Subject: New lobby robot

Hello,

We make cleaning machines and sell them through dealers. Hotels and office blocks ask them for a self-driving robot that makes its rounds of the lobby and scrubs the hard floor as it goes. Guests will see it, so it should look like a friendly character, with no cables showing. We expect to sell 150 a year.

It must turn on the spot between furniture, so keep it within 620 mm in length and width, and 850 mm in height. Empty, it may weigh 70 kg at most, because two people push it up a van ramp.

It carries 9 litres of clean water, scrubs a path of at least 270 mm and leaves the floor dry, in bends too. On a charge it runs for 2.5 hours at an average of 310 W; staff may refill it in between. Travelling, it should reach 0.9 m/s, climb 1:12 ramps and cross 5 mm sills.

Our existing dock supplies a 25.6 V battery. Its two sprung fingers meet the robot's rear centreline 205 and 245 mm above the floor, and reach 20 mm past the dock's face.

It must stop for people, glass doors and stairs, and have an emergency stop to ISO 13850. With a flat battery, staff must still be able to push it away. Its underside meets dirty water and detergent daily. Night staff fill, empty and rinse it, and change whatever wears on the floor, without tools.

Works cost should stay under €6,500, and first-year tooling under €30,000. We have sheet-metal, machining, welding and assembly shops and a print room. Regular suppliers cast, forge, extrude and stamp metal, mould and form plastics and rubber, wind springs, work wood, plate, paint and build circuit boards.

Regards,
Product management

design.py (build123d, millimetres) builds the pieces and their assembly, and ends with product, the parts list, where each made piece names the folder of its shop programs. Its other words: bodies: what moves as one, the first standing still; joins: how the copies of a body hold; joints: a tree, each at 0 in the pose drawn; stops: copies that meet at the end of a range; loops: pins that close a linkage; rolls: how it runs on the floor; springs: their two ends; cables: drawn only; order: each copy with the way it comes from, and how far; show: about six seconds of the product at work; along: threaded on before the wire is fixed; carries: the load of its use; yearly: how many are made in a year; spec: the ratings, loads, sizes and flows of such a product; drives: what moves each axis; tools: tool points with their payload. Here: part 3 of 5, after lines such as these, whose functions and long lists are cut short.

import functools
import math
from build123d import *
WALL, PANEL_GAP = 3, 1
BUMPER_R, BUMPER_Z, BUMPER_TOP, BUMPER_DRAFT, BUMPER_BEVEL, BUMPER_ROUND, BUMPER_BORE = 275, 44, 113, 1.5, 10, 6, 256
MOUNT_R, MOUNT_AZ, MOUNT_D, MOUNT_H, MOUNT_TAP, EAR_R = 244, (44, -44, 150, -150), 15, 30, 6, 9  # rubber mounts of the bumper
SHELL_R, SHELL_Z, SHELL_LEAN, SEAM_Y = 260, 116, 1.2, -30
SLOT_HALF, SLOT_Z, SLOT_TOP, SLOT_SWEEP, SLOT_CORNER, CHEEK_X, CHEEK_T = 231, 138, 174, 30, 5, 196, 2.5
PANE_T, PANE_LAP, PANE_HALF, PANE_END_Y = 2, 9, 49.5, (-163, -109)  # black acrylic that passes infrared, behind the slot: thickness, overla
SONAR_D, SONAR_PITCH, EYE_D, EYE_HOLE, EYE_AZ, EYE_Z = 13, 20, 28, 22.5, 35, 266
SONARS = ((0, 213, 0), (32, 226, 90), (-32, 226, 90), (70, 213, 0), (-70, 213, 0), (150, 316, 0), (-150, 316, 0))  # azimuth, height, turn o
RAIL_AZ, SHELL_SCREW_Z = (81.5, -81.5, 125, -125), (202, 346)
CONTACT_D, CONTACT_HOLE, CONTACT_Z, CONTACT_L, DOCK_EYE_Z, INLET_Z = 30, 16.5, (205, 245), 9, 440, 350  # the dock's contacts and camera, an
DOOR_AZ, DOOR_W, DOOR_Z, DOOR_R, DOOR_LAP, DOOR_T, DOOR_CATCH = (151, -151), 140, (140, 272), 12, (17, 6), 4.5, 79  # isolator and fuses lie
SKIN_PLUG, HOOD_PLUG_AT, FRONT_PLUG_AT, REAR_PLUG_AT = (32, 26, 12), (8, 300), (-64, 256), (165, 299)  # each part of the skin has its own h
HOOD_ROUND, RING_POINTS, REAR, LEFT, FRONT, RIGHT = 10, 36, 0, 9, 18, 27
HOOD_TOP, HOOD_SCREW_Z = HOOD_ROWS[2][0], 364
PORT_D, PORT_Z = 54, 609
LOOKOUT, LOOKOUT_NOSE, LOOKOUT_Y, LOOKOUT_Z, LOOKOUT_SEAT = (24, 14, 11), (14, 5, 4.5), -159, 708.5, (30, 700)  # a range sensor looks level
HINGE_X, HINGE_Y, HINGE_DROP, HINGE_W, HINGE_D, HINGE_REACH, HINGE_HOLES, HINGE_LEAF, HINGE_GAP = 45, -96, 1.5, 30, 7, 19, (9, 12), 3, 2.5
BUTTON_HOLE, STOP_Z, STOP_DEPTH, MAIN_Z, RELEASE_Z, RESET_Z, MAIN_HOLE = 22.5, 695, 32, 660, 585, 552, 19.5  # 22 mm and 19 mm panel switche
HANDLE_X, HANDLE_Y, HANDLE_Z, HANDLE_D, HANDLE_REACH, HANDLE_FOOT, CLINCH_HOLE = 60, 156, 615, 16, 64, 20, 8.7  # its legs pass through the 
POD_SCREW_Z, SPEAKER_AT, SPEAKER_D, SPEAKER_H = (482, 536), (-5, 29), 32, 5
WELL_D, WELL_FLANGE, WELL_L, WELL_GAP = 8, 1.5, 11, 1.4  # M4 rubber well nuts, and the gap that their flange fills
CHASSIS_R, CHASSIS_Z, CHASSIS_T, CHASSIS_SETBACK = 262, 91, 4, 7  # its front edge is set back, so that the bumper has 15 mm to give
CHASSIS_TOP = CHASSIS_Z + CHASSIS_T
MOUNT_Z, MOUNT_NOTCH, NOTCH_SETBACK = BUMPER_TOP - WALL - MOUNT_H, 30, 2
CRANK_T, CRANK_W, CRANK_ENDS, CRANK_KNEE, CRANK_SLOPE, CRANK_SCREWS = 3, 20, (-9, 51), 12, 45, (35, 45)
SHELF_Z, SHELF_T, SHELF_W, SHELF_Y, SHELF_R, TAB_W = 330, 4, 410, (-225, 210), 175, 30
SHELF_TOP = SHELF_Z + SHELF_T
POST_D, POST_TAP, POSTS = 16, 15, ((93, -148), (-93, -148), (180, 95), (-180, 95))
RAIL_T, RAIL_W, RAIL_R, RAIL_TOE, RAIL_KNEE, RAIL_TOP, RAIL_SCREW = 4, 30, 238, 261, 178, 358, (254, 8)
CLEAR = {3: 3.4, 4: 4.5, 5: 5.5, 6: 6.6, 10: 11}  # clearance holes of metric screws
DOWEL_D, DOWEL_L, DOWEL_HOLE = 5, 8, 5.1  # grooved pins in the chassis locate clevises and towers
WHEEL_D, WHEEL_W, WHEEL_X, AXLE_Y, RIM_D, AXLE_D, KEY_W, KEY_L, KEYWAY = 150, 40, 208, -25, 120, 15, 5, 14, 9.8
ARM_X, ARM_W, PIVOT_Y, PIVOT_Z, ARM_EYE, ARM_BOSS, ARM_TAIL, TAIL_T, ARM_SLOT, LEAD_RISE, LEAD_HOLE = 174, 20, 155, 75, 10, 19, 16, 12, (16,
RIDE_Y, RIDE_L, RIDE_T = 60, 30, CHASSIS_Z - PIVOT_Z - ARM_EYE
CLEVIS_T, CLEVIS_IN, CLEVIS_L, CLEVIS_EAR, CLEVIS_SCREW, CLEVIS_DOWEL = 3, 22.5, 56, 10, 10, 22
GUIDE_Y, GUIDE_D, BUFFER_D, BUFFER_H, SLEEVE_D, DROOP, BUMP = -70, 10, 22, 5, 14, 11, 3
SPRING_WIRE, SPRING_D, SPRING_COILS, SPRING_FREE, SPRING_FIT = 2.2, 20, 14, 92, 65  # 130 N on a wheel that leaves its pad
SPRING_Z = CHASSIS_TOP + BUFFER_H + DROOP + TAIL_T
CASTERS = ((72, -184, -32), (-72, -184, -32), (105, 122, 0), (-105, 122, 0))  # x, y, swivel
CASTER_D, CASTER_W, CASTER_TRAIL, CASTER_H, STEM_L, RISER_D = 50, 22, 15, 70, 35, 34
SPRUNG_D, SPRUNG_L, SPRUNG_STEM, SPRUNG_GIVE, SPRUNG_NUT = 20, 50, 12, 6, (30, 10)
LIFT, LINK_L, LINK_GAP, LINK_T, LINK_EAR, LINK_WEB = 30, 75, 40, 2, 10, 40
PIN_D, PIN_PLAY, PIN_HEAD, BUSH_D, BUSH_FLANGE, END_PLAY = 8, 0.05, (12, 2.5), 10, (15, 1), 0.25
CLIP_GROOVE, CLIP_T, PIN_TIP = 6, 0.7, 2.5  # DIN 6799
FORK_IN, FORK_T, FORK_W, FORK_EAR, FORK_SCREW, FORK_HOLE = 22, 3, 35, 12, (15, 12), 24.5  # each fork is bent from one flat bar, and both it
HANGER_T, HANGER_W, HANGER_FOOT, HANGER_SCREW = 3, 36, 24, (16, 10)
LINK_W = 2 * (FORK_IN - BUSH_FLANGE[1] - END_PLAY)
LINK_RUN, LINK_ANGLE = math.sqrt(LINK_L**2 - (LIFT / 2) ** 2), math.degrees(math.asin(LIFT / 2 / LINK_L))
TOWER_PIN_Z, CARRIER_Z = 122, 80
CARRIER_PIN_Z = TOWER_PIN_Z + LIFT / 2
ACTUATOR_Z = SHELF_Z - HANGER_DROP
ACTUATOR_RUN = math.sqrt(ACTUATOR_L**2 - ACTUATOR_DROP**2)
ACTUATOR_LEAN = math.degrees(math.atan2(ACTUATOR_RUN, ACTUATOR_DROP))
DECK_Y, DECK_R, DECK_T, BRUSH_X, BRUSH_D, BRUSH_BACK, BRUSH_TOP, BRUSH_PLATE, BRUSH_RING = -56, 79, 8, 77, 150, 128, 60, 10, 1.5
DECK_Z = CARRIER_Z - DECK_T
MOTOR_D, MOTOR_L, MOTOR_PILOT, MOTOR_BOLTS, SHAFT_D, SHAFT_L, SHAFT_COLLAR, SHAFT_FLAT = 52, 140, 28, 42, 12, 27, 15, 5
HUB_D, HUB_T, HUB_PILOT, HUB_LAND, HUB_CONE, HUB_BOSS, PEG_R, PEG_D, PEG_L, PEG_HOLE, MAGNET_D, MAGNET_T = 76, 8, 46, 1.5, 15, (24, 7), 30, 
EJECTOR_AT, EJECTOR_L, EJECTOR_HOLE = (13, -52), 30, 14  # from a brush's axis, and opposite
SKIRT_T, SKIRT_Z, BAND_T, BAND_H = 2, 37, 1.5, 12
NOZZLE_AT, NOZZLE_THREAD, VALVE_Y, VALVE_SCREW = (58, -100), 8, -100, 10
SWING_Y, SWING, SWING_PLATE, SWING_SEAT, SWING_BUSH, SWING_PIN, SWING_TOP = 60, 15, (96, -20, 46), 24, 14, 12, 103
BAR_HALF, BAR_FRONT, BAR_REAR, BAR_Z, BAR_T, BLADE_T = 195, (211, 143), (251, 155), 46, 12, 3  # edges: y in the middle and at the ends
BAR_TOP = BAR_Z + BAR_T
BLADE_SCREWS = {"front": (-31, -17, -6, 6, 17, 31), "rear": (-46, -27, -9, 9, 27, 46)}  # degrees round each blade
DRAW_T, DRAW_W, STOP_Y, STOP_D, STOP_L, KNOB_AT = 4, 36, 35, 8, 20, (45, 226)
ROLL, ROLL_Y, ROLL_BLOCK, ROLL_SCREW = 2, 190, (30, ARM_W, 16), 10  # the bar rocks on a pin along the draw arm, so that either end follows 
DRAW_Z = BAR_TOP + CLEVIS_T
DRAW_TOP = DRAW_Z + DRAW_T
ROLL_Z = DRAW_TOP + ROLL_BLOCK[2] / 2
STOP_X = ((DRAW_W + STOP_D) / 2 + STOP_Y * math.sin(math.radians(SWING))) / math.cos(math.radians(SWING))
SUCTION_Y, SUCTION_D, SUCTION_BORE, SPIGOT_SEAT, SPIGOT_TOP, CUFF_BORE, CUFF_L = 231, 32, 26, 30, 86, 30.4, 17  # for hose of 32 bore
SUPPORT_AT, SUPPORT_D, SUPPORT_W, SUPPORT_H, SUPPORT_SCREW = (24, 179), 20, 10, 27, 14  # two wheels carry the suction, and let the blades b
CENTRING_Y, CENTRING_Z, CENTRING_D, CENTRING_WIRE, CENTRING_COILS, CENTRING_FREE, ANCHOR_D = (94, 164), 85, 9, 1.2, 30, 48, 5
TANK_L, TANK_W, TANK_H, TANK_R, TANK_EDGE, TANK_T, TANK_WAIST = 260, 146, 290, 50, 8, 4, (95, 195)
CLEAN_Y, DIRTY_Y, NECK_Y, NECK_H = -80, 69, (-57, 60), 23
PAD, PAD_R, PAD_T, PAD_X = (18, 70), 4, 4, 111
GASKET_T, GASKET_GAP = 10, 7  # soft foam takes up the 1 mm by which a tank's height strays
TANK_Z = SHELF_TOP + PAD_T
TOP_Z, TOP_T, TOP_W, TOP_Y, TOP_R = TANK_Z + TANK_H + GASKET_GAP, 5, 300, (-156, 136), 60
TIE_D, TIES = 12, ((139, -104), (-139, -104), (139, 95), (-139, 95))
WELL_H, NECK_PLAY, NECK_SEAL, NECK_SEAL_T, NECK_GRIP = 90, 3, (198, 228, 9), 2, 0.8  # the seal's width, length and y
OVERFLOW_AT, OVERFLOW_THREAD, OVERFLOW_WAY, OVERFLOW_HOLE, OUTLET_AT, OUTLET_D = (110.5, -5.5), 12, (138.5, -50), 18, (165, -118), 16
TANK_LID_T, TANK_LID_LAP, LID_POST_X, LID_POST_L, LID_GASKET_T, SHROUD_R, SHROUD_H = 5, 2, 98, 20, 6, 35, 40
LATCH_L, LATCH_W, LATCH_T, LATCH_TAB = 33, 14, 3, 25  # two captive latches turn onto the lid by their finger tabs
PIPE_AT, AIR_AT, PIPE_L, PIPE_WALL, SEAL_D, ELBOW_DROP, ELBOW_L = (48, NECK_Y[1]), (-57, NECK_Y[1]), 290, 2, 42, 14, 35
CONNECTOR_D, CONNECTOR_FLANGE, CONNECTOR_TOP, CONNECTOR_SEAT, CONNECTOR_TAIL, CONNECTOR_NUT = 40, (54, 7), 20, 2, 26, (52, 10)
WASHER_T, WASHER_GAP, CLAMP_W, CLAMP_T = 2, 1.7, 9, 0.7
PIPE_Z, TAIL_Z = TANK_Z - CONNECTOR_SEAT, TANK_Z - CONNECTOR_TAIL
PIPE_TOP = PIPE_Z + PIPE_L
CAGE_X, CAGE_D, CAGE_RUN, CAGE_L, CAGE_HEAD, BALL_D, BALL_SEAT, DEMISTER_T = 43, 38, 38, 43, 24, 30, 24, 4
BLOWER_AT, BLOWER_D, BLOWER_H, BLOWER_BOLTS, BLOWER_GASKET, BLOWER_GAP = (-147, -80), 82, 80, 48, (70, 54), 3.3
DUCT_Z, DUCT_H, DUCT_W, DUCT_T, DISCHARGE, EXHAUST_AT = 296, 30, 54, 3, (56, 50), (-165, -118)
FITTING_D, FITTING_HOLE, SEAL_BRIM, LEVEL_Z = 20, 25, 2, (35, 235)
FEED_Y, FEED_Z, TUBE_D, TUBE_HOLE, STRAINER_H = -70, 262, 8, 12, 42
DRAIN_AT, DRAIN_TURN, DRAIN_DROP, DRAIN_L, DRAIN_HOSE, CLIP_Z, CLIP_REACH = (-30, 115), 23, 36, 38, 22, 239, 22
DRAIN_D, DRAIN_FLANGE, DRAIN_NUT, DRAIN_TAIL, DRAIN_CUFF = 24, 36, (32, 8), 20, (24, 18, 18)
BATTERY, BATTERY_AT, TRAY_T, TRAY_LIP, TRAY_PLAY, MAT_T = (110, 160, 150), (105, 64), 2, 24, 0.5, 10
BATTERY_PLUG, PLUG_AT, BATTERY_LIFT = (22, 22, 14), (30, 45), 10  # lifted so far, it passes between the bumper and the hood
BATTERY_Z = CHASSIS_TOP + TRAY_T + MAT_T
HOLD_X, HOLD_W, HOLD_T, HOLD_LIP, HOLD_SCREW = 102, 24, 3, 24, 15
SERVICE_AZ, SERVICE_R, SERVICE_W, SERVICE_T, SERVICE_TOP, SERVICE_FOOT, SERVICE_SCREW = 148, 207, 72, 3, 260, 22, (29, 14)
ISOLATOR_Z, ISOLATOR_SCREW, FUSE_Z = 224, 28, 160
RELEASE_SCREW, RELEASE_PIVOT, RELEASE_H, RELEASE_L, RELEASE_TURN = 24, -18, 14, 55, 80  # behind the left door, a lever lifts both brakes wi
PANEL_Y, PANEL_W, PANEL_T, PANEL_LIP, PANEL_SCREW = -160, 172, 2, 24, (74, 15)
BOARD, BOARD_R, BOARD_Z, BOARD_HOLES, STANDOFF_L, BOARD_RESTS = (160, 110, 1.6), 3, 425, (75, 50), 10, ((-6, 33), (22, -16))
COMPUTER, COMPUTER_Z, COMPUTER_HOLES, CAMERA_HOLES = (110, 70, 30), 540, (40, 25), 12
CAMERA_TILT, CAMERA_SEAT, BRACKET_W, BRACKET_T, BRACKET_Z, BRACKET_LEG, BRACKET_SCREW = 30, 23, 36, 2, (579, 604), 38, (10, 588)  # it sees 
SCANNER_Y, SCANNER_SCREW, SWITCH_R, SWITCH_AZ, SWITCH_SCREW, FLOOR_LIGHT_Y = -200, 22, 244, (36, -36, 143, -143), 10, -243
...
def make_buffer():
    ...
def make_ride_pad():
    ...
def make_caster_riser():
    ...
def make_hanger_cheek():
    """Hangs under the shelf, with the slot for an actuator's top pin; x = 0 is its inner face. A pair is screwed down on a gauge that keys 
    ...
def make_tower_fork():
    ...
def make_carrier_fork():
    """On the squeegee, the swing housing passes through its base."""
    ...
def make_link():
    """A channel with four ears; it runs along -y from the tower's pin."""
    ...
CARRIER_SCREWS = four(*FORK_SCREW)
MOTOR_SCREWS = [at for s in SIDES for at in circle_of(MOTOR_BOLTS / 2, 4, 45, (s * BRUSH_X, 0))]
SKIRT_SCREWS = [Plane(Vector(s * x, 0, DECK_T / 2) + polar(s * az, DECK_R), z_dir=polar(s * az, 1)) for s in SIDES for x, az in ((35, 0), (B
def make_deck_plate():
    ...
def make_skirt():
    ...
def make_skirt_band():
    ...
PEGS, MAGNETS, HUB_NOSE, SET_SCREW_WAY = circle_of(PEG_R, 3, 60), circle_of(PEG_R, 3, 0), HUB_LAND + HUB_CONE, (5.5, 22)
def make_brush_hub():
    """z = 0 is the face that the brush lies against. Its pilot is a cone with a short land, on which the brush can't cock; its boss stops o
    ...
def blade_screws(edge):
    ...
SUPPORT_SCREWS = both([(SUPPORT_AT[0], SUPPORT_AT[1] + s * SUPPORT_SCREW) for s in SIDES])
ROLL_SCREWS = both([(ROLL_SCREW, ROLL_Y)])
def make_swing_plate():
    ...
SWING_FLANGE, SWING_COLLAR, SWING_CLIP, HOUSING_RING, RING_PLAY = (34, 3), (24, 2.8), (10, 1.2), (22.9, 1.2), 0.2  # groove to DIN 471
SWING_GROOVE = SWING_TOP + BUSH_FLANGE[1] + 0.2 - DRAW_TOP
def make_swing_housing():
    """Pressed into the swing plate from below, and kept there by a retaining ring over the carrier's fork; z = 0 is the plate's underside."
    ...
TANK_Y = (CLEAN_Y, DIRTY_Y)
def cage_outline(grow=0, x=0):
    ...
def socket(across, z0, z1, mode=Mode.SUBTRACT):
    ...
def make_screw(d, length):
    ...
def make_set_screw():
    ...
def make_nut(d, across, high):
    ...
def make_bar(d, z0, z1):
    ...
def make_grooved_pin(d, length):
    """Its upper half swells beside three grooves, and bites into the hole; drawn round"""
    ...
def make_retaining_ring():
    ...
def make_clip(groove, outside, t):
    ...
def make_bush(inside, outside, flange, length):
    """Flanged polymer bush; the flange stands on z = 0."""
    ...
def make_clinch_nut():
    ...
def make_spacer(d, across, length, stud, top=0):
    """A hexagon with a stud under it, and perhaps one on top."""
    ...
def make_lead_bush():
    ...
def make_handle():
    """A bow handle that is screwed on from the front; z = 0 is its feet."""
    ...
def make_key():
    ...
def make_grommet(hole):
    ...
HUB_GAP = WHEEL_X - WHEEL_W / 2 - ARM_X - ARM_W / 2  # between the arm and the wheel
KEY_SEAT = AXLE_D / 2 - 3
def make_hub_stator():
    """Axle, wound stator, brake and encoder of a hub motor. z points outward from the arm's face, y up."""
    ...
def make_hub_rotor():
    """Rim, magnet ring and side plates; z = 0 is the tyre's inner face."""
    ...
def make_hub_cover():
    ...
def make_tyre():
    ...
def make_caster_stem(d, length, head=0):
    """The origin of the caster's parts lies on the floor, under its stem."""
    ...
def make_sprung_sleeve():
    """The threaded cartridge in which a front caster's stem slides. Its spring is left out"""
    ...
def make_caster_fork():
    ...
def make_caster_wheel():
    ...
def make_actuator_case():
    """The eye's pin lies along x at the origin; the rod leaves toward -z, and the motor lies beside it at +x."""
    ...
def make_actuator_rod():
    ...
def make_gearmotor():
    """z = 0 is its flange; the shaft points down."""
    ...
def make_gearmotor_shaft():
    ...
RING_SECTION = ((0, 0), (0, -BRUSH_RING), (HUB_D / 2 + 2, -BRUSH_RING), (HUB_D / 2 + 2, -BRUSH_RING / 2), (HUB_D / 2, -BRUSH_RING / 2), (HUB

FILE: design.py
def make_brush():
    """z = 0 is its back, which is moulded over the stepped rim of a steel ring for the magnets. The tufts flare out beyond the back."""
    tips = LIFT - BRUSH_TOP
    with BuildPart() as brush:
        for root, tip, count in ((BRUSH_BACK / 2 - 5, BRUSH_D / 2 - 6, 32), (48, 55, 16), (38, 40, 16)):
            circles = [Wire.make_circle(r, Plane((x, 0, z))) for r, x, z in ((4, root, -BRUSH_PLATE), (6, tip, tips))]
            with PolarLocations(0, count):
                add(Solid.make_loft(circles, ruled=True))
        spin((HUB_PILOT / 2, -BRUSH_PLATE), (BRUSH_BACK / 2, -BRUSH_PLATE), (BRUSH_BACK / 2, -1), (HUB_D / 2 + 6, -1), (HUB_D / 2 + 4, 0), (HUB_PILOT / 2, 0))
        bore(PEG_HOLE, -BRUSH_PLATE, 0, *PEGS)
        bore(6, -BRUSH_PLATE, 0, *circle_of(48, 8, 11.25))
        spin(*RING_SECTION, mode=Mode.SUBTRACT)
    return brush.part


def make_brush_ring():
    with BuildPart() as steel:
        spin(*RING_SECTION)
        bore(HUB_PILOT, -BRUSH_RING, 0)
        bore(PEG_HOLE, -BRUSH_RING, 0, *PEGS)
    return steel.part


# ---------------------------------------------------------------- bought water and air parts
def make_blower():
    """z = 0 is the duct's face, and its gasket lies between. The working air leaves by the elbow; the motor's own air is dry."""
    r, (reach, mouth), ears = BLOWER_D / 2, DISCHARGE, circle_of(BLOWER_BOLTS, 3)
    with BuildPart() as blower:
        spin((0, BLOWER_GAP), (r, BLOWER_GAP), (r, 34), (r - 6, 40), (30, 40), (30, BLOWER_H - 4), (26, BLOWER_H), (0, BLOWER_H))
        for at in ears:
            rod(10, 0, BLOWER_GAP + 3, at)
            rod(10, BLOWER_GAP, BLOWER_GAP + 3, (0.9 * at[0], 0.9 * at[1]))
        block(26, reach, 7, 33, (0, reach / 2 + 13), 12)
        rod(26, 33, mouth, (0, reach))
        bore(CLEAR[4], 0, BLOWER_GAP + 3, *ears)
        bore(26, BLOWER_GAP, 10)
        bore(BLOWER_D - 8, 10, 30)
        block(22, reach, 10, 30, (0, reach / 2 + 11), 10, Mode.SUBTRACT)
        bore(22, 30, mouth, (0, reach))
        block(14, 10, BLOWER_H, BLOWER_H + 5)
    return blower.part


def make_demister():
    """A sock of open-cell foam over the float's cage, whose lower end is z = 0. It stops mist and foam, and keeps the ball in."""
    t = DEMISTER_T
    with BuildPart() as sock:
        extrude(Plane.XY.offset(-t) * cage_outline(t), amount=CAGE_L + t)
        extrude(cage_outline(-0.5), amount=CAGE_L, mode=Mode.SUBTRACT)
    return sock.part


def make_ball():
    with BuildPart() as ball:
        Sphere(BALL_D / 2)
    return ball.part


def make_tank_seal(pipe, hole, deep):
    """A top-hat seal, a fifth thicker than the gap that it fills. z = 0 is the tank's outer face."""
    grip = (hole - pipe) / 20
    inner, outer = pipe / 2 - grip, hole / 2 + grip
    with BuildPart() as seal:
        spin((inner, -SEAL_BRIM), (outer + 2, -SEAL_BRIM), (outer + 2, 0), (outer, 0), (outer, deep), (inner, deep))
    return seal.part


BARB = ((FITTING_D / 2, TANK_T + 0.5), (FITTING_D / 2 + 0.6, TANK_T + 0.5), (FITTING_D / 2 - 0.5, TANK_T + 3))  # catches behind the seal


def bent_way(d, top, drop, length, mode=Mode.ADD):
    """A round that comes down the z axis, and leaves along y."""
    rod(d, -drop, top, mode=mode)
    with Locations((0, 0, -drop)):
        Sphere(d / 2 + 0.5, mode=mode)
    peg(d - 0.2, (0, 0, -drop), (0, 1, 0), length, mode)


def make_hose_elbow():
    """The suction hose's upper cuff; z = 0 is the end of the connector's tail."""
    with BuildPart() as elbow:
        bent_way(SUCTION_D + 5, CUFF_L, ELBOW_DROP, ELBOW_L)
        bent_way(CUFF_BORE, CUFF_L, ELBOW_DROP, ELBOW_L, Mode.SUBTRACT)
    return elbow.part


def make_tank_connector():
    """Comes up through the dirty tank's floor, whose underside is z = 0. It has a cement socket for the pipe above, and a tail below."""
    flange, under = CONNECTOR_FLANGE
    with BuildPart() as connector:
        rod(SUCTION_D, -CONNECTOR_TAIL, -under)
        rod(flange, -under, -WASHER_GAP)
        rod(CONNECTOR_D, -WASHER_GAP, CONNECTOR_TOP)
        bore(SUCTION_D + 0.1, -CONNECTOR_SEAT, CONNECTOR_TOP)
        bore(SUCTION_BORE, -CONNECTOR_TAIL, 0)
        chamfer([e for k in (0, -1) for e in connector.edges().group_by(Axis.Z)[k]], 0.8)
    return connector.part


def make_connector_nut():
    d, high = CONNECTOR_NUT
    with BuildPart() as nut:
        add(tube(d, CONNECTOR_D, high))
        bore(8, 0, high, *circle_of(d / 2 + 2, 8))
    return nut.part

def make_drain_fitting():
    """Goes down through the dirty tank's floor, whose underside is z = 0."""
    seat = TANK_T + WASHER_GAP
    with BuildPart() as fitting:
        spin((0, -DRAIN_TAIL), (DRAIN_D / 2, -DRAIN_TAIL), (DRAIN_D / 2, seat), (DRAIN_FLANGE / 2, seat), (DRAIN_FLANGE / 2 - 2, seat + 2.5), (0, seat + 2.5))
        bore(17, -DRAIN_TAIL, seat + 2.5)
    return fitting.part


def make_drain_elbow():
    """Its union nut draws it onto the end of the drain fitting, at z = 0. The nut is drawn as one with it"""
    drop = DRAIN_DROP - DRAIN_TAIL
    with BuildPart() as elbow:
        bent_way(FITTING_D - 1, 0, drop, DRAIN_L)
        socket(DRAIN_D + 6, -3, 10, Mode.ADD)
        bore(DRAIN_D, 0, 10)
        bent_way(15, 0, drop, DRAIN_L, Mode.SUBTRACT)
    return elbow.part


def make_hose_clamp(d):
    """A worm-drive clip, drawn up on a cuff of this diameter."""
    with BuildPart() as clamp:
        rod(d + 2 * CLAMP_T - 0.4, 0, CLAMP_W)
        block(7, 14, 0, CLAMP_W, (d / 2 + 3, 0), 1)
        peg(7, (d / 2 + 3.5, 0, CLAMP_W / 2), (0, 1, 0), 12)
        bore(d - 0.4, 0, CLAMP_W)
    return clamp.part


VALVE_NECK, CLIP_RING = 40, (-21, -9)


def make_drain_valve():
    """A hand valve on the end of the drain hose, drawn shut; z = 0 is its shoulder, by which it hangs in its clip."""
    with BuildPart() as valve:
        spin((0, -VALVE_NECK), (DRAIN_HOSE / 2, -VALVE_NECK), (DRAIN_HOSE / 2, 0), (14, 0), (14, 22), (10, 22), (10, 36), (0, 36))
        peg(10, (0, 0, 11), (-1, 0, 0), 17)
        block(4, 26, 7, 15, (-19, 4), 1.5)
        bore(15, -VALVE_NECK, 3)
        bore(15, 19, 36)
    return valve.part


def make_valve_clip():
    """z = 0 is the rail's inner face, and its screw lies on the axis. It opens toward the door."""
    low, high = CLIP_RING
    with BuildPart() as clip:
        block(14, 8 - low, -4, 0, (0, (low + 8) / 2), 2)
        block(10, high - low, -CLIP_REACH, -4, (0, (low + high) / 2))
        peg(DRAIN_HOSE + 6, (0, low, -CLIP_REACH), (0, 1, 0), high - low)
        peg(DRAIN_HOSE, (0, low, -CLIP_REACH), (0, 1, 0), high - low, Mode.SUBTRACT)
        block(DRAIN_HOSE, high - low, -CLIP_REACH - 9, 9 - CLIP_REACH, (-DRAIN_HOSE / 2, (low + high) / 2), mode=Mode.SUBTRACT)
        bore(CLEAR[4], -4, 0)
    return clip.part


def make_strainer():
    """Stands on the clean tank's floor, and comes up through the filler on its tube. Its mesh is left out"""
    with BuildPart() as strainer:
        spin((0, 0), (12, 0), (12, STRAINER_H - 14), (3.5, STRAINER_H - 10), (3.5, STRAINER_H), (2, STRAINER_H), (2, 14), (10, 14), (10, 2), (0, 2))
        with Locations((0, 0, 7)):
            with PolarLocations(11, 6):
                Box(5, 7, 10, mode=Mode.SUBTRACT)
    return strainer.part


def make_hose_tail():
    """Screwed up into the top plate, whose underside is z = 0."""
    with BuildPart() as tail:
        rod(OVERFLOW_THREAD, -TOP_T, 0)
        socket(14, 0, 5, Mode.ADD)
        rod(11, 5, 22)
        bore(8, -TOP_T, 22)
    return tail.part


def make_outlet():
    r = OUTLET_D / 2
    with BuildPart() as outlet:
        spin((4, -CHASSIS_T - 6), (r - 1, -CHASSIS_T - 6), (r + 0.5, -CHASSIS_T - 1), (r + 0.5, 0), (r + 4, 0), (r + 4, 3), (5.5, 3), (5.5, 16), (4, 16))
    return outlet.part


def make_pump():
    """Hangs under the shelf, at z = 0; both barbs point down."""
    with BuildPart() as pump:
        block(76, 30, -12, 0, r=4)
        peg(38, (-10, 0, -24), (1, 0, 0), 58)
        block(40, 42, -46, -4, (-30, 0), 6)
        for x in PUMP_PORTS:
            rod(7, -58, -46, (x, 0))
        bore(4, -58, -30, *[(x, 0) for x in PUMP_PORTS])
        peg(4, (PUMP_PORTS[0], 0, -34), (1, 0, 0), PUMP_PORTS[1] - PUMP_PORTS[0], Mode.SUBTRACT)
        bore(4, -10, 0, *both([(PUMP_SCREW, 0)]))
    return pump.part


def make_solenoid_valve():
    with BuildPart() as valve:
        block(32, 24, 0, 34, r=3)
        rod(26, 34, 60)
        peg(7, (-26, 0, 24), (1, 0, 0), 52)
        rod(7, 60, 70)
        bore(4, 24, 70)
        peg(4, (-26, 0, 24), (1, 0, 0), 52, Mode.SUBTRACT)
        bore(4, 0, 10, *both([(VALVE_SCREW, 0)]))
    return valve.part


def make_nozzle():
    with BuildPart() as nozzle:
        rod(NOZZLE_THREAD, -DECK_T, 0)
        socket(12, 0, 5, Mode.ADD)
        rod(10, 5, 30)
        peg(7, (-16, 0, 24), (1, 0, 0), 16)
        bore(3, -DECK_T, 26)
        peg(3, (-16, 0, 24), (1, 0, 0), 16, Mode.SUBTRACT)
    return nozzle.part


def make_level_switch():
    with BuildPart() as switch:
        spin((0, -46), (8, -46), (8, -BARB[-1][1]), *[(r, -z) for r, z in BARB[::-1]], (FITTING_D / 2, SEAL_BRIM), (13, SEAL_BRIM), (13, 10), (0, 10))
    return switch.part


# ---------------------------------------------------------------- bought electrics
POLE_H, PANEL_PLAY, RING_NUT = 6, 0.5, 4


def make_battery():
    """Its poles are shrouded, and each takes a keyed push-on plug, which is drawn as one with it"""
    with BuildPart() as battery:
        block(*BATTERY[:2], 0, BATTERY[2], r=12)
        fillet(battery.edges().group_by(Axis.Z)[-1], 4)
        for s in SIDES:
            block(*BATTERY_PLUG[:2], BATTERY[2], BATTERY[2] + BATTERY_PLUG[2], (PLUG_AT[0], s * PLUG_AT[1]), 3)
    return battery.part


def make_release_case():
    """z = 0 is the rail's inner face, and its lower screw lies on the axis. Both brake cables leave toward -x."""
    with BuildPart() as case:
        block(24, RELEASE_SCREW + 16, -4, 0, (0, RELEASE_SCREW / 2), 2)
        block(24, 22, -RELEASE_H, 0, (0, RELEASE_PIVOT + 1), 2)
        bore(8.1, -RELEASE_H, -4, (0, RELEASE_PIVOT))
        bore(CLEAR[4], -4, 0, (0, 0), (0, RELEASE_SCREW))
    return case.part


def make_release_lever():
    """Hangs down while the brakes work; turned up toward the door, it goes over centre and stays."""
    face = -RELEASE_H - 0.1
    with BuildPart() as lever:
        rod(8, face, -4.1, (0, RELEASE_PIVOT))
        block(14, RELEASE_L + 7, face - 5, face, (0, RELEASE_PIVOT + (7 - RELEASE_L) / 2), 6)
    return lever.part


def make_lookout():
    """y = 0 is the front of its case, and z = 0 the middle of its nose."""
    (w, long, high), (wide, reach, nose) = LOOKOUT, LOOKOUT_NOSE
    with BuildPart() as sensor:
        block(w, long, nose / 2 - high, nose / 2, (0, long / 2), 1)
        block(wide, reach, -nose / 2, nose / 2, (0, -reach / 2))
    return sensor.part


def make_unit(w, d, high, reach, poles):
    """A cased unit with two screw ears along y, and terminals on top."""
    with BuildPart() as unit:
        block(min(w, 20), 2 * reach + 10, 0, 3, r=3)
        block(w, d, 0, high, r=3)
        bore(CLEAR[4], 0, 3, (0, reach), (0, -reach))
        for at in poles:
            rod(8, high, high + POLE_H, at)
    return unit.part


def make_isolator():
    with BuildPart() as switch:
        add(make_unit(44, 44, 24, ISOLATOR_SCREW, []))
        rod(30, 24, 27)
        block(8, 34, 27, 38, r=3)
    return switch.part


def make_skin_plug():
    """A keyed socket with its plug, which points to -y; z = 0 is the face that is bonded to the skin."""
    w, long, t = SKIN_PLUG
    with BuildPart() as pair:
        block(w / 2, long / 2 + 2, -1, 0, (0, long / 4 - 2))  # adhesive base
        block(w, long / 2 + 4, -t, -1, (0, long / 4 - 2))
        block(w - 2, long / 2, 1 - t, -2, (0, -long / 4))
    return pair.part


def make_computer():
    w, d, high = COMPUTER
    with BuildPart() as computer:
        block(w, d, 0, high, r=4)
        with Locations((0, 0, high)):
            with GridLocations(7, 0, 13, 1):
                Box(4, d, 10, mode=Mode.SUBTRACT)
        for at in four(w / 2, 16):
            block(6, 16, 6, 18, at)  # sockets
        bore(4, 0, 8, *four(*COMPUTER_HOLES))
    return computer.part


def make_camera():
    with BuildPart() as camera:
        block(36, 28, 0, 14, r=3)
        spin((0, 14), (9, 14), (9, 19), (7, 19), (6, 17.5), (0, 18))
        bore(3, 0, 8, *both([(CAMERA_HOLES, 0)]))
    return camera.part


def make_scanner():
    with BuildPart() as scanner:
        block(60, 60, 0, 46, r=6)
        spin((0, 46), (27, 46), (27, 50), (25, 50), (22, 74), (24, 74), (24, 82), (21, 85), (0, 85))
        block(20, 6, 14, 30, (0, 32))  # sockets
        bore(4, 0, 10, *both([(SCANNER_SCREW, 0)]))
    return scanner.part


def make_sonar():
    """Two transducers on one housing; z = 0 is the shell's outer face."""
    with BuildPart() as sonar:
        block(20, SONAR_PITCH + 20, -16, -WALL - 0.9, r=3)
        for s in SIDES:
            rod(SONAR_D - 0.2, -WALL - 1, -0.3, (0, s * SONAR_PITCH / 2))
            bore(SONAR_D - 3, -1, 0, (0, s * SONAR_PITCH / 2))
    return sonar.part


def make_eye():
    with BuildPart() as eye:
        spin((0, -16), ((EYE_HOLE - PANEL_PLAY) / 2, -16), ((EYE_HOLE - PANEL_PLAY) / 2, 0), (EYE_D / 2, 0), (EYE_D / 2 - 1, 1.2), (9, 1.2), (9, 0.4), (8, 0.4), (8, 1.2), (0, 1.2))
    return eye.part


def make_drop_sensor():
    with BuildPart() as sensor:
        rod(12, -DROP_L[0], DROP_L[1])
        socket(17, 0, 4, Mode.ADD)
    return sensor.part


def make_bumper_switch():
    """Hangs under the chassis; its plunger points to -y."""
    with BuildPart() as switch:
        block(28, 28, -12, 0, (0, 5), 2)
        peg(5, (0, -9, -6), (0, -1, 0), PLUNGER_R - SWITCH_R - 9)
        bore(3, -8, 0, *both([(SWITCH_SCREW, 0)]))
    return switch.part


def make_floor_light():
    with BuildPart() as light:
        block(84, 12, -5, 0, r=2)
    return light.part


def make_speaker():
    with BuildPart() as speaker:
        spin((0, -SPEAKER_H), (8, -SPEAKER_H), (SPEAKER_D / 2, -1.5), (SPEAKER_D / 2, 0), (SPEAKER_D / 2 - 3, 0), (4, -2), (0, -1.5))
    return speaker.part


def make_stop_button():
    r = (BUTTON_HOLE - PANEL_PLAY) / 2
    with BuildPart() as button:
        spin((0, -STOP_DEPTH), (r, -STOP_DEPTH), (r, 0), (15, 0), (15, 5), (9, 7), (9, 13), (20, 15), (20, 21), (14, 25), (0, 26))
    return button.part


def make_panel_part(hole, head, high, deep):
    with BuildPart() as part:
        spin((0, -deep), ((hole - PANEL_PLAY) / 2, -deep), ((hole - PANEL_PLAY) / 2, 0), (head / 2, 0), (head / 2, high - 1), (head / 2 - 1, high), (0, high))
    return part.part


def make_ring_nut(hole):
    return tube(hole + 5, hole - PANEL_PLAY, RING_NUT)


# ---------------------------------------------------------------- where each copy stands; the left one comes first
UP, DOWN, AHEAD, BEHIND = (0, 0, 1), (0, 0, -1), (0, -1, 0), (0, 1, 0)


def facing(origin, way, across=None):
    return Plane(origin, x_dir=across, z_dir=way).location


def level(places, z, way=UP):
    return [facing((*at[:2], z), way, (1, 0, 0)) for at in places]


def pair(x, y, z):
    """On the left, and turned round on the right."""
    return [Location((s * x, y, z), (0, 0, 90 - 90 * s)) for s in SIDES]


def each(frames, *places):
    return [frame * at for frame in frames for at in places]


def crosswise(x, y=0, z=0):
    """Two places on a pin, facing away from each other."""
    return [facing((s * x, y, z), (s, 0, 0)) for s in SIDES]


def pin_and_clip(frames, grip):
    """Pins that go in from +x, and their clips, which go on from -y."""
    return each(frames, facing((grip / 2, 0, 0), (-1, 0, 0))), each(frames, facing((-grip / 2 - CLIP_PLAY, 0, 0), (-1, 0, 0), BEHIND))


def behind_wall(planes, hole, radius):
    """A ring nut's place on a wall that is curved to this radius."""
    return [plane.offset(-WALL - RING_NUT - (hole + 5) ** 2 / 8 / radius).location for plane in planes]


ARMS = [facing((s * ARM_X, PIVOT_Y, PIVOT_Z), (-1, 0, 0), AHEAD) for s in SIDES]
AXLES = [facing((s * (ARM_X + ARM_W / 2), AXLE_Y, WHEEL_D / 2), (s, 0, 0), (0, s, 0)) for s in SIDES]
WIDE_WASHER = (22, CLEAR[6], 2)  # DIN 440
PIVOTS, GUIDES = pair(ARM_X, PIVOT_Y, PIVOT_Z), both([(ARM_X, GUIDE_Y)])
SWIVELS = [Location((x, y, 0), (0, 0, turn)) for x, y, turn in CASTERS]
LINKS = [Location((0, y + LINK_RUN, TOWER_PIN_Z + up), (-LINK_ANGLE, 0, 0)) for y in CARRIERS for up in (0, LINK_GAP)]
TOWER_PINS = [Location(at.position, (90, 0, 0)) * Rot(180, 0, 0) for at in LINKS]
CARRIER_PINS = [Location((0, y, CARRIER_PIN_Z + up)) for y in CARRIERS for up in (0, LINK_GAP)]
HANGERS = [Location((0, y - ACTUATOR_RUN, ACTUATOR_Z)) for y in CARRIERS]
ACTUATORS = [at * Rot(ACTUATOR_LEAN, 0, 0) * Rot(0, 0, 180 * k) for k, at in enumerate(HANGERS)]
DECK, SWINGER, BAR = Pos(0, DECK_Y, DECK_Z), Pos(0, SWING_Y, DECK_Z), Pos(0, 0, BAR_Z)
MOTORS, HUBS = [level(both([(BRUSH_X, DECK_Y)]), z) for z in (CARRIER_Z, BRUSH_TOP)]
ROLL_PIN, TANK_TOP, PLATE_TOP = Location((0, ROLL_Y, ROLL_Z), (0, 0, 90)), TANK_Z + TANK_H, TOP_Z + TOP_T
TANKS, FEED_AT = [(0, y) for y in TANK_Y], (0, FEED_Y)
LEVELS = [facing((TANK_L / 2, y, TANK_Z + z), (1, 0, 0)) for y, z in zip(TANK_Y, LEVEL_Z)]
PADS, NECK_TOP, LID_Z = both([(PAD_X, y) for y in TANK_Y]), TANK_TOP + NECK_H, PLATE_TOP + LID_POST_L - TANK_LID_T
CAGE_AT, CAGE_Z = (AIR_AT[0] + CAGE_X, AIR_AT[1]), PIPE_TOP - CAGE_L
HOSE_KNEE = (0, SUCTION_Y - 7, TAIL_Z - ELBOW_DROP)
HOSE_ELBOW = Location((*PIPE_AT, TAIL_Z), (0, 0, math.degrees(math.atan2(PIPE_AT[0], HOSE_KNEE[1] - PIPE_AT[1]))))
DRAIN_ELBOW = Location((*DRAIN_AT, TANK_Z - DRAIN_TAIL), (0, 0, DRAIN_TURN))
DRAIN_END = DRAIN_ELBOW * facing((0, DRAIN_L, DRAIN_TAIL - DRAIN_DROP), AHEAD, DOWN)
RELEASE, VALVE_CLIP = [on_shell(az, CLIP_Z, WALL + WELL_GAP + RAIL_T).location for az in RAIL_AZ[2:]]
DRAIN_VALVE = VALVE_CLIP * facing((0, CLIP_RING[1], -CLIP_REACH), BEHIND, (1, 0, 0))
BLOWER, SERVICE = facing((*BLOWER_AT, DUCT_Z), DOWN, (1, 0, 0)), facing(polar(SERVICE_AZ, SERVICE_R), polar(SERVICE_AZ, 1), polar(SERVICE_AZ + 90, 1))
BATTERIES = [Location((*at, BATTERY_Z), (0, 0, 180 * k)) for k, at in enumerate(both([BATTERY_AT]))]
LATCHES = [Location((*at, LID_Z + TANK_LID_T), (0, 0, 180 * k)) for k, at in enumerate(LID_POSTS)]
SHELL_SCREWS = [(az, z) for az in RAIL_AZ for z in SHELL_SCREW_Z]
POD_SCREWS = [on_hood(line, z) for line in (LEFT, RIGHT) for z in POD_SCREW_Z]
EYES, CONTACTS, DOCK_EYE, INLET = [on_shell(s * EYE_AZ, EYE_Z) for s in SIDES], [on_shell(180, z) for z in CONTACT_Z], on_shell(180, DOCK_EYE_Z), on_shell(180, INLET_Z)
STOP_PLANE, MAIN_PLANE, RELEASE_PLANE, RESET_PLANE = [on_hood(REAR, z) for z in (STOP_Z, MAIN_Z, RELEASE_Z, RESET_Z)]
SKIN_PLUGS = [on_hood(*HOOD_PLUG_AT, WALL + 0.2).location] + [on_shell(*at, WALL + 0.15).location for at in (FRONT_PLUG_AT, REAR_PLUG_AT)]
CATCHES, CAMERA = [plane for az in DOOR_AZ for plane in door_catches(az)], on_bracket(CAMERA_SEAT)
HINGES = each(level(both([(HINGE_X, HINGE_Y)]), HOOD_TOP - HINGE_DROP), Rot(0, 0, 180))
BOARD_Y = PANEL_Y + PANEL_T - STANDOFF_L
UNITS = {  # place, then width, depth, height, reach of the ears and terminals
    "Servo driver": (Pos(*DRIVER_AT, SHELF_TOP), 40, 120, 80, DRIVER_SCREW, [(0, y) for y in range(-50, 51, 20)]),
    "Contactor": (Pos(*CONTACTOR_AT, SHELF_TOP), 44, 34, 46, UNIT_SCREW, [(-14, 8), (0, 8), (14, 8), (-8, -8), (8, -8)]),
    "Converter": (Pos(*CONVERTER_AT, SHELF_TOP), 40, 34, 22, UNIT_SCREW, [(-10, 8), (10, 8), (0, -9)]),
    "Charge diode": (Pos(*DIODE_AT, SHELF_TOP) * Rot(0, 0, 90), 20, 34, 14, UNIT_SCREW, [(0, 11), (0, -11), (0, 0)]),
    "Ground bus": (Pos(*BUS_AT, SHELF_TOP) * Rot(0, 0, 90), 20, 76, 14, BUS_SCREW, [(0, y) for y in range(-30, 31, 15)]),
}


def on_panel(places, y, way=AHEAD):
    return [facing((x, y, z), way, (1, 0, 0)) for x, z in places]


PLACES = {
    # frame
    "Chassis": [Pos(0, 0, CHASSIS_Z)],
    "Post": level(POSTS, CHASSIS_TOP),
    "Post screw": level(POSTS, CHASSIS_Z, DOWN) + level(POSTS, SHELF_TOP),
    "Shelf": [Pos(0, 0, SHELF_Z)],
    "Grommet": level(GROMMETS, SHELF_Z) + level([EXHAUST_AT], CHASSIS_Z),
    "Hose grommet": level([OVERFLOW_WAY], SHELF_Z),
    "Lead bush": level(LEAD_HOLES, CHASSIS_TOP),
    "Tie post": level(TIES, SHELF_TOP),
    "Tie screw": level(TIES, SHELF_Z, DOWN) + level(TIES, PLATE_TOP),
    "Top plate": [Pos(0, 0, TOP_Z)],
    "Handle nut": on_panel(both([(HANDLE_X, HANDLE_Z)]), HANDLE_Y - TOP_T),
    "Handle": on_panel([(0, HANDLE_Z)], HANDLE_Y, BEHIND),
    "Handle screw": on_panel(both([(HANDLE_X, HANDLE_Z)]), HANDLE_Y + HANDLE_FOOT, BEHIND),
    "Shell rail": [Location((0, 0, CHASSIS_TOP), (0, 0, az - 90)) for az in RAIL_AZ],
    "Rail screw": level(RAIL_SCREWS, CHASSIS_Z, DOWN),
    # running gear
    "Clevis": level([tuple(at.position) for at in PIVOTS], CHASSIS_Z, DOWN),
    "Clevis screw": level(PIVOT_SCREWS, CHASSIS_TOP),
    "Dowel": level(PIVOT_DOWELS, CHASSIS_Z - DOWEL_L / 2) + level(TOWER_DOWELS, CHASSIS_TOP + DOWEL_L / 2, DOWN),
    "Ride pad": level(both([(ARM_X, RIDE_Y)]), CHASSIS_Z - RIDE_T),
    "Swing arm": ARMS,
    "Arm bush": each(PIVOTS + [ROLL_PIN], *crosswise(ARM_W / 2)),
    "Hub stator": AXLES,
    **{name: each(AXLES, Pos(0, 0, HUB_GAP)) for name in ("Hub rotor", "Tyre", "Hub cover")},
    "Axle key": each(AXLES, facing((0, KEY_SEAT, -ARM_W / 2), BEHIND, UP)),
    "Axle washer": each(AXLES, facing((0, 0, -ARM_W), DOWN)),
    "Axle screw": each(AXLES, facing((0, 0, -ARM_W - WIDE_WASHER[2]), DOWN)),
    "Buffer": level(GUIDES, CHASSIS_TOP),
    "Wheel spring": level(GUIDES, SPRING_Z),
    "Bump sleeve": level(GUIDES, SPRING_Z + BUMP),
    "Spring guide": level(GUIDES, CHASSIS_TOP),
    "Guide washer": level(GUIDES, SPRING_Z + SPRING_FIT),
    "Guide screw": level(GUIDES, CHASSIS_Z, DOWN) + level(GUIDES, SPRING_Z + SPRING_FIT + WIDE_WASHER[2]),
    **{name: SWIVELS[:2] for name in ("Sprung sleeve", "Sprung stem", "Sprung fork")},
    "Sprung wheel": each(SWIVELS[:2], Pos(0, CASTER_TRAIL, CASTER_D / 2)),
    "Sleeve nut": level(CASTERS[:2], CHASSIS_Z - SPRUNG_NUT[1]) + level(CASTERS[:2], CHASSIS_TOP),
    "Caster riser": level(CASTERS[2:], CASTER_H),
    **{name: SWIVELS[2:] for name in ("Caster stem", "Caster fork")},
    "Caster wheel": each(SWIVELS[2:], Pos(0, CASTER_TRAIL, CASTER_D / 2)),
    "Caster nut": level(CASTERS[2:], CHASSIS_TOP),
    # lifts: the deck's, then the squeegee's
    "Tower fork": [Pos(0, y + LINK_RUN, CHASSIS_TOP) for y in CARRIERS],
    "Tower screw": level(TOWER_SCREWS, CHASSIS_TOP + FORK_T),
    "Carrier fork": [Pos(0, y, CARRIER_Z) for y in CARRIERS],
    "Carrier screw": each((DECK, SWINGER), *level(CARRIER_SCREWS, DECK_T + FORK_T)),
    "Hanger cheek": each(level([tuple(at.position) for at in HANGERS], SHELF_Z, DOWN), *pair(CLEVIS_IN / 2, 0, 0)),
    "Hanger screw": level(HANGER_SCREWS, SHELF_Z - HANGER_T, DOWN),
    "Link": LINKS,
    "Link bush": each(LINKS, *crosswise(LINK_W / 2), *crosswise(LINK_W / 2, -LINK_L)),
    **dict(zip(("Link pin", "Link clip"), pin_and_clip(TOWER_PINS + CARRIER_PINS, LINK_GRIP))),
    **dict(zip(("Clevis pin", "Clevis clip"), pin_and_clip(each(PIVOTS, Rot(90, 0, 0)) + HANGERS + [ROLL_PIN], CLEVIS_GRIP))),
    "Actuator case": ACTUATORS,
    "Actuator rod": ACTUATORS,
    # brush deck
    **{name: [DECK] for name in ("Deck plate", "Skirt", "Skirt band")},
    "Skirt screw": [DECK * plane.offset(SKIRT_T + BAND_T).location for plane in SKIRT_SCREWS],
    "Gearmotor": MOTORS,
    "Gearmotor shaft": MOTORS,
    "Motor screw": each([DECK], *level(MOTOR_SCREWS, 0, DOWN)),
    "Brush hub": HUBS,
    "Hub set screw": each(HUBS, facing((0, SHAFT_FLAT + 8, HUB_T / 2), BEHIND)),
    "Hub peg": each(HUBS, *level(PEGS, HUB_T - PEG_L)),
    "Hub magnet": each(HUBS, *level(MAGNETS, 0)),
    "Brush": HUBS,
    "Brush ring": HUBS,
    "Ejector": level(EJECTORS, CHASSIS_Z, DOWN),
    "Water valve": [Pos(0, VALVE_Y, CARRIER_Z)],
    "Valve screw": level(both([(VALVE_SCREW, VALVE_Y)]), DECK_Z, DOWN),
    "Nozzle": pair(*NOZZLE_AT, CARRIER_Z),
    # squeegee
    "Swing plate": [SWINGER],
    "Swing housing": [SWINGER],
    "Housing ring": [Pos(0, SWING_Y, CARRIER_Z + FORK_T + RING_PLAY)],
    "Swing bush": [facing((0, SWING_Y, SWING_TOP), UP), facing((0, SWING_Y, DECK_Z - SWING_FLANGE[1]), DOWN)],
    "Stop pin": level(both([(STOP_X, SWING_Y + STOP_Y)]), CARRIER_Z - STOP_L),
    "Swing pin": [Pos(0, SWING_Y, DRAW_TOP)],
    "Swing clip": [Pos(0, SWING_Y, DRAW_TOP + SWING_GROOVE) * Rot(0, 0, 90)],
    "Swing screw": level([(0, SWING_Y)], DRAW_Z, DOWN),
    "Draw arm": [Pos(0, SWING_Y, DRAW_Z)],
    "Roll block": [Pos(0, ROLL_Y, DRAW_TOP)],
    "Block screw": level(ROLL_SCREWS, DRAW_Z, DOWN),
    "Bar yoke": [Pos(0, 0, BAR_TOP)],
    "Short anchor": [Pos(0, CENTRING_Y[0], CARRIER_Z)],
    "Long anchor": [Pos(0, CENTRING_Y[1], DRAW_TOP)],
    "Centring spring": [facing((0, CENTRING_Y[0] + ANCHOR_D / 2, CENTRING_Z), BEHIND)],
    **{name: [BAR] for name in ("Squeegee bar", "Front blade", "Rear blade", "Front band", "Rear band")},
    "Blade screw": [BAR * plane.offset(BLADE_T + BAND_T).location for edge in BLADE_SCREWS for plane in blade_screws(edge)],
    "Star knob": level(both([KNOB_AT]), BAR_TOP + CLEVIS_T),
    "Support fork": level(both([SUPPORT_AT]), DRAW_Z),
    "Support wheel": level(both([SUPPORT_AT]), DRAW_Z - SUPPORT_H + SUPPORT_D / 2),
    "Support screw": level(SUPPORT_SCREWS, DRAW_Z - 2, DOWN),
    "Spigot": [Pos(0, SUCTION_Y, BAR_TOP)],
    "Hose cuff": [Pos(0, SUCTION_Y, SPIGOT_TOP - CUFF_L)],
    "Hose elbow": [HOSE_ELBOW],
    "Elbow clamp": [HOSE_ELBOW * Pos(0, 0, (CUFF_L - CLAMP_W) / 2)],
    # water and air
    "Clean tank": level(TANKS[:1], TANK_Z),
    "Dirty tank": level(TANKS[1:], TANK_Z),
    "Tank pad": level(PADS, SHELF_TOP),
    "Tank gasket": level(PADS, TOP_Z - GASKET_T),
    "Neck seal": [Pos(0, 0, TOP_Z - NECK_SEAL_T)],
    "Well": [Pos(0, 0, PLATE_TOP)],
    "Hose tail": level([OVERFLOW_AT], TOP_Z, DOWN),
    "Tank cap": [Pos(0, NECK_Y[0], NECK_TOP)],
    "Tank lid": [Pos(0, NECK_Y[1], LID_Z)],
    "Lid gasket": [Pos(0, NECK_Y[1], LID_Z - LID_GASKET_T)],
    "Lid post": level(LID_POSTS, PLATE_TOP),
    "Lid latch": LATCHES,
    "Latch washer": each(LATCHES, Pos(0, 0, LATCH_T)),
    "Latch nut": each(LATCHES, Pos(0, 0, LATCH_T + 1)),
    "Level switch": LEVELS,
    "Fitting seal": each(LEVELS, Rot(180, 0, 0)),
    "Tube seal": [facing((-TANK_L / 2, FEED_Y, TANK_Z + FEED_Z), (1, 0, 0))],
    "Tank connector": level([PIPE_AT, AIR_AT], TANK_Z),

    "Connector gasket": level([PIPE_AT, AIR_AT], TANK_Z - WASHER_T),
    "Connector nut": level([PIPE_AT, AIR_AT], TANK_Z + TANK_T),
    "Pipe seal": level([AIR_AT], DUCT_Z + DUCT_H, DOWN),
    "Standpipe": level([PIPE_AT, AIR_AT], PIPE_Z),
    "Debris basket": level([PIPE_AT], PIPE_TOP),
    "Float cage": level([AIR_AT], PIPE_TOP),
    "Float ball": level([CAGE_AT], CAGE_Z + BALL_D / 2),
    "Demister": level([CAGE_AT], CAGE_Z),
    "Air duct": [Pos(0, 0, DUCT_Z)],
    "Blower gasket": [BLOWER],
    "Blower": [BLOWER],
    "Blower screw": level(BLOWER_SCREWS, DUCT_Z - BLOWER_GAP - 3, DOWN),
    "Strainer": level([FEED_AT], TANK_Z + TANK_T),
    "Drain fitting": level([DRAIN_AT], TANK_Z),
    "Drain gasket": level([DRAIN_AT], TANK_Z + TANK_T),
    "Drain nut": level([DRAIN_AT], TANK_Z, DOWN),
    "Drain elbow": [DRAIN_ELBOW],
    "Drain cuff": [DRAIN_END],
    "Drain clamp": [DRAIN_END * Pos(0, 0, (DRAIN_CUFF[2] - CLAMP_W) / 2)],
    "Drain valve": [DRAIN_VALVE],
    "Valve clip": [VALVE_CLIP],
    "Clip screw": [VALVE_CLIP * facing((0, 0, -4), DOWN)],
    "Drain outlet": level([OUTLET_AT], CHASSIS_TOP),
    "Pump": level([PUMP_AT], SHELF_Z),
    "Pump screw": level(both([(PUMP_SCREW, PUMP_AT[1])]), SHELF_TOP),
    # supply and control
    "Battery tray": level(both([BATTERY_AT]), CHASSIS_TOP),
    "Tray screw": level(TRAY_FIXINGS, CHASSIS_TOP + TRAY_T),
    "Battery mat": level(both([BATTERY_AT]), CHASSIS_TOP + TRAY_T),
    "Battery": BATTERIES,
    "Battery bar": level(both([(HOLD_X, HOLD_Y)]), CHASSIS_TOP),
    "Bar screw": level(HOLD_SCREWS, CHASSIS_TOP + HOLD_T),
    "Release case": [RELEASE],
    "Release lever": [RELEASE],
    "Release screw": each([RELEASE], *level([(0, 0), (0, RELEASE_SCREW)], -4, DOWN)),
    "Service panel": [SERVICE],
    "Service screw": level(SERVICE_SCREWS, CHASSIS_TOP + SERVICE_T) + each([SERVICE], *level(SERVICE_HOLES, 3)),
    "Isolator": [SERVICE * Pos(0, ISOLATOR_Z, 0)],
    "Fuse block": [SERVICE * Pos(0, FUSE_Z, 0)],
    **{name: [unit[0]] for name, unit in UNITS.items()},
    "Unit screw": level(UNIT_SCREWS, SHELF_TOP + 3),
    "Panel": [Pos(0, 0, SHELF_TOP)],
    "Panel screw": level(PANEL_SCREWS[0], SHELF_TOP + PANEL_T) + level(PANEL_SCREWS[1], PLATE_TOP + PANEL_T),
    "Standoff": on_panel(four(*BOARD_HOLES, (0, BOARD_Z)), PANEL_Y + PANEL_T),
    "Board support": on_panel([(x, BOARD_Z + y) for x, y in BOARD_RESTS], PANEL_Y),
    "Control board": on_panel([(0, BOARD_Z)], BOARD_Y),
    "Board screw": on_panel(four(*BOARD_HOLES, (0, BOARD_Z)), BOARD_Y - BOARD[2]),
    "Computer": on_panel([(0, COMPUTER_Z)], PANEL_Y),
    "Computer screw": on_panel(four(*COMPUTER_HOLES, (0, COMPUTER_Z)), PANEL_Y + PANEL_T, BEHIND),
    # sensors and lights
    "Camera bracket": [Location()],
    "Bracket screw": on_panel(both([BRACKET_SCREW]), PANEL_Y - BRACKET_T),
    "Bracket nut": on_panel(both([BRACKET_SCREW]), PANEL_Y + PANEL_T, BEHIND),
    "Camera": [CAMERA.location],
    "Camera screw": each([CAMERA.location], *level(both([(CAMERA_HOLES, 0)]), -BRACKET_T, DOWN)),
    "Lookout": [Pos(0, LOOKOUT_Y, LOOKOUT_Z)],
    "Scanner": [Pos(0, SCANNER_Y, CHASSIS_TOP)],
    "Scanner screw": level(both([(SCANNER_SCREW, SCANNER_Y)]), CHASSIS_Z, DOWN),
    "Drop sensor": level(DROPS, CHASSIS_TOP),
    "Bumper switch": [Location(polar(az, SWITCH_R, CHASSIS_Z), (0, 0, az)) for az in SWITCH_AZ],
    "Switch screw": level(SWITCH_SCREWS, CHASSIS_TOP),
    "Floor light": [Pos(0, FLOOR_LIGHT_Y, CHASSIS_Z)],
    "Sonar": [sonar_plane(*sonar).location for sonar in SONARS],
    "Eye": [plane.location for plane in EYES],
    "Dock camera": [DOCK_EYE.location],
    "Charging socket": [INLET.location],
    "Eye nut": behind_wall(EYES + [DOCK_EYE, INLET], EYE_HOLE, SHELL_R),
    "Charging contact": [plane.location for plane in CONTACTS],
    "Contact nut": behind_wall(CONTACTS, CONTACT_HOLE, SHELL_R),
    "Stop button": [STOP_PLANE.location],
    "Button nut": behind_wall([STOP_PLANE], BUTTON_HOLE, 2 * SHELL_R),
    "Main switch": [MAIN_PLANE.location],
    "Brake switch": [RELEASE_PLANE.location],
    "Reset button": [RESET_PLANE.location],
    "Switch nut": behind_wall([MAIN_PLANE, RELEASE_PLANE, RESET_PLANE], MAIN_HOLE, 2 * SHELL_R),
    "Speaker": [on_hood(line, sum(POD_SCREW_Z) / 2).offset(SPEAKER_H).location for line in (LEFT, RIGHT)],
    "Skin plug": SKIN_PLUGS,
    # skin
    **{name: [Location()] for name in ("Bumper", "Hood", "Top insert", "Left trap", "Right trap", "Rim seal", "Front shell", "Left cheek", "Right cheek", "Rear shell", "Left pod", "Right pod", "Light strip")},
    "Mount bracket": [Location(polar(az, MOUNT_R, MOUNT_Z - CRANK_T), (0, 0, az)) for az in MOUNT_AZ],
    "Mount bracket screw": level(MOUNT_FIXINGS, CHASSIS_Z - CRANK_T, DOWN),
    "Rubber mount": level(MOUNTS, MOUNT_Z),
    "Mount screw": level(MOUNTS, MOUNT_Z - CRANK_T, DOWN) + level(MOUNTS, BUMPER_TOP),
    "Well nut": [on_shell(az, z, WALL + WELL_GAP).location for az, z in SHELL_SCREWS] + [tab_plane(line).location for line in (LEFT, RIGHT, REAR)] + [plane.location for plane in POD_SCREWS],
    "Shell screw": [on_shell(az, z).location for az, z in SHELL_SCREWS],
    "Hood screw": [on_hood(line, HOOD_SCREW_Z).location for line in (LEFT, RIGHT, REAR)],
    "Pod screw": [plane.offset(WELL_GAP + 4).location for plane in POD_SCREWS],
    "Scanner window": [Pos(0, -PANE_R, PANE_Z) * Rot(-SHELL_LEAN, 0, 0) * Pos(0, PANE_R, 0)],
    "Window end": [facing((s * CHEEK_X, sum(PANE_END_Y) / 2, PANE_Z), (-s, 0, 0), BEHIND) for s in SIDES],
    "Door": [Rot(0, 0, az - 180) for az in DOOR_AZ],
    "Door magnet": [plane.offset(depth).location for depth in (0, -MAGNET_T) for plane in CATCHES],
    "Port window": [on_hood(FRONT, PORT_Z).offset(-WALL).location],
    "Lid ledge": [Pos(0, 0, HOOD_TOP - 2 * WALL)],
    "Lid": [Pos(0, 0, HOOD_TOP - WALL)],
    "Hood leaf": HINGES,
    "Lid leaf": HINGES,
    "Hinge screw": level(hinge_holes(1) + hinge_holes(-1), HOOD_TOP),
}


def placed(name, piece):
    return [at * piece for at in PLACES[name]]


if __name__ == "__main__":
    assembly = Compound(children=[
        *placed("Chassis", make_chassis()),  # Chassis
        *placed("Post", make_post()),  # Post
        *placed("Post screw", make_screw(6, 16)),  # Post screw
        *placed("Shelf", make_shelf()),  # Shelf
        *placed("Grommet", make_grommet(GROMMET_HOLE)),  # Grommet
        *placed("Hose grommet", make_grommet(OVERFLOW_HOLE)),  # Hose grommet
        *placed("Lead bush", make_lead_bush()),  # Lead bush
        *placed("Tie post", make_tie_post()),  # Tie post
        *placed("Tie screw", make_screw(6, 16)),  # Tie screw
        *placed("Top plate", make_top_plate()),  # Top plate
        *placed("Handle nut", make_clinch_nut()),  # Handle nut
        *placed("Handle", make_handle()),  # Handle
        *placed("Handle screw", make_screw(6, 30)),  # Handle screw
        *placed("Shell rail", make_shell_rail()),  # Shell rail
        *placed("Rail screw", make_screw(4, 8)),  # Rail screw
        *placed("Clevis", make_clevis()),  # Clevis
        *placed("Clevis screw", make_screw(5, 8)),  # Clevis screw
        *placed("Dowel", make_grooved_pin(DOWEL_D, DOWEL_L)),  # Dowel
        *placed("Ride pad", make_ride_pad()),  # Ride pad
        *placed("Clevis pin", make_clevis_pin()),  # Clevis pin
        *placed("Clevis clip", make_clip(CLIP_GROOVE, 12, CLIP_T)),  # Clevis clip
        *placed("Swing arm", make_swing_arm()),  # Swing arm
        *placed("Arm bush", make_bush(PIN_D, BUSH_D, BUSH_FLANGE[0], 9)),  # Arm bush
        *placed("Hub stator", make_hub_stator()),  # Hub stator
        *placed("Hub rotor", make_hub_rotor()),  # Hub rotor
        *placed("Tyre", make_tyre()),  # Tyre
        *placed("Hub cover", make_hub_cover()),  # Hub cover
        *placed("Axle key", make_key()),  # Axle key
        *placed("Axle washer", tube(*WIDE_WASHER)),  # Axle washer
        *placed("Axle screw", make_screw(6, 12)),  # Axle screw
        *placed("Buffer", make_buffer()),  # Buffer
        *placed("Wheel spring", make_wheel_spring()),  # Wheel spring
        *placed("Bump sleeve", tube(SLEEVE_D, GUIDE_D - 0.4, SPRING_FIT - BUMP)),  # Bump sleeve
        *placed("Spring guide", make_spring_guide()),  # Spring guide
        *placed("Guide washer", tube(*WIDE_WASHER)),  # Guide washer
        *placed("Guide screw", make_screw(6, 12)),  # Guide screw
        *placed("Sprung sleeve", make_sprung_sleeve()),  # Sprung sleeve
        *placed("Sprung stem", make_caster_stem(SPRUNG_STEM, SPRUNG_GIVE + SPRUNG_L, SPRUNG_D - 3)),  # Sprung stem
        *placed("Sprung fork", make_caster_fork()),  # Sprung fork
        *placed("Sprung wheel", make_caster_wheel()),  # Sprung wheel
        *placed("Sleeve nut", make_nut(SPRUNG_D, *SPRUNG_NUT)),  # Sleeve nut
        *placed("Caster riser", make_caster_riser()),  # Caster riser
        *placed("Caster stem", make_caster_stem(10, STEM_L)),  # Caster stem
        *placed("Caster fork", make_caster_fork()),  # Caster fork
        *placed("Caster wheel", make_caster_wheel()),  # Caster wheel
        *placed("Caster nut", make_nut(10, 16, 8.4)),  # Caster nut
        *placed("Tower fork", make_tower_fork()),  # Tower fork
        *placed("Tower screw", make_screw(4, 8)),  # Tower screw
        *placed("Carrier fork", make_carrier_fork()),  # Carrier fork
        *placed("Carrier screw", make_screw(4, 10)),  # Carrier screw
        *placed("Hanger cheek", make_hanger_cheek()),  # Hanger cheek
        *placed("Hanger screw", make_screw(4, 8)),  # Hanger screw
        *placed("Link", make_link()),  # Link
        *placed("Link bush", make_bush(PIN_D, BUSH_D, BUSH_FLANGE[0], LINK_T)),  # Link bush
        *placed("Link pin", make_link_pin()),  # Link pin
        *placed("Link clip", make_clip(CLIP_GROOVE, 12, CLIP_T)),  # Link clip
        *placed("Actuator case", make_actuator_case()),  # Actuator case
        *placed("Actuator rod", make_actuator_rod()),  # Actuator rod
        *placed("Deck plate", make_deck_plate()),  # Deck plate
        *placed("Skirt", make_skirt()),  # Skirt
        *placed("Skirt band", make_skirt_band()),  # Skirt band
        *placed("Skirt screw", make_screw(4, 10)),  # Skirt screw
        *placed("Gearmotor", make_gearmotor()),  # Gearmotor
        *placed("Gearmotor shaft", make_gearmotor_shaft()),  # Gearmotor shaft
        *placed("Motor screw", make_screw(5, 16)),  # Motor screw
        *placed("Brush hub", make_brush_hub()),  # Brush hub
        *placed("Hub set screw", make_set_screw()),  # Hub set screw
        *placed("Hub peg", make_grooved_pin(PEG_D, PEG_L)),  # Hub peg
        *placed("Hub magnet", make_bar(MAGNET_D, 0, MAGNET_T)),  # Hub magnet
        *placed("Brush", make_brush()),  # Brush
        *placed("Brush ring", make_brush_ring()),  # Brush ring
        *placed("Ejector", make_spacer(4, 7, EJECTOR_L, 6)),  # Ejector
        *placed("Water valve", make_solenoid_valve()),  # Water valve
        *placed("Valve screw", make_screw(4, 16)),  # Valve screw
        *placed("Nozzle", make_nozzle()),  # Nozzle
        *placed("Swing plate", make_swing_plate()),  # Swing plate
        *placed("Swing housing", make_swing_housing()),  # Swing housing
        *placed("Housing ring", make_retaining_ring()),  # Housing ring
        *placed("Swing bush", make_bush(SWING_PIN, SWING_BUSH, 20, 11)),  # Swing bush
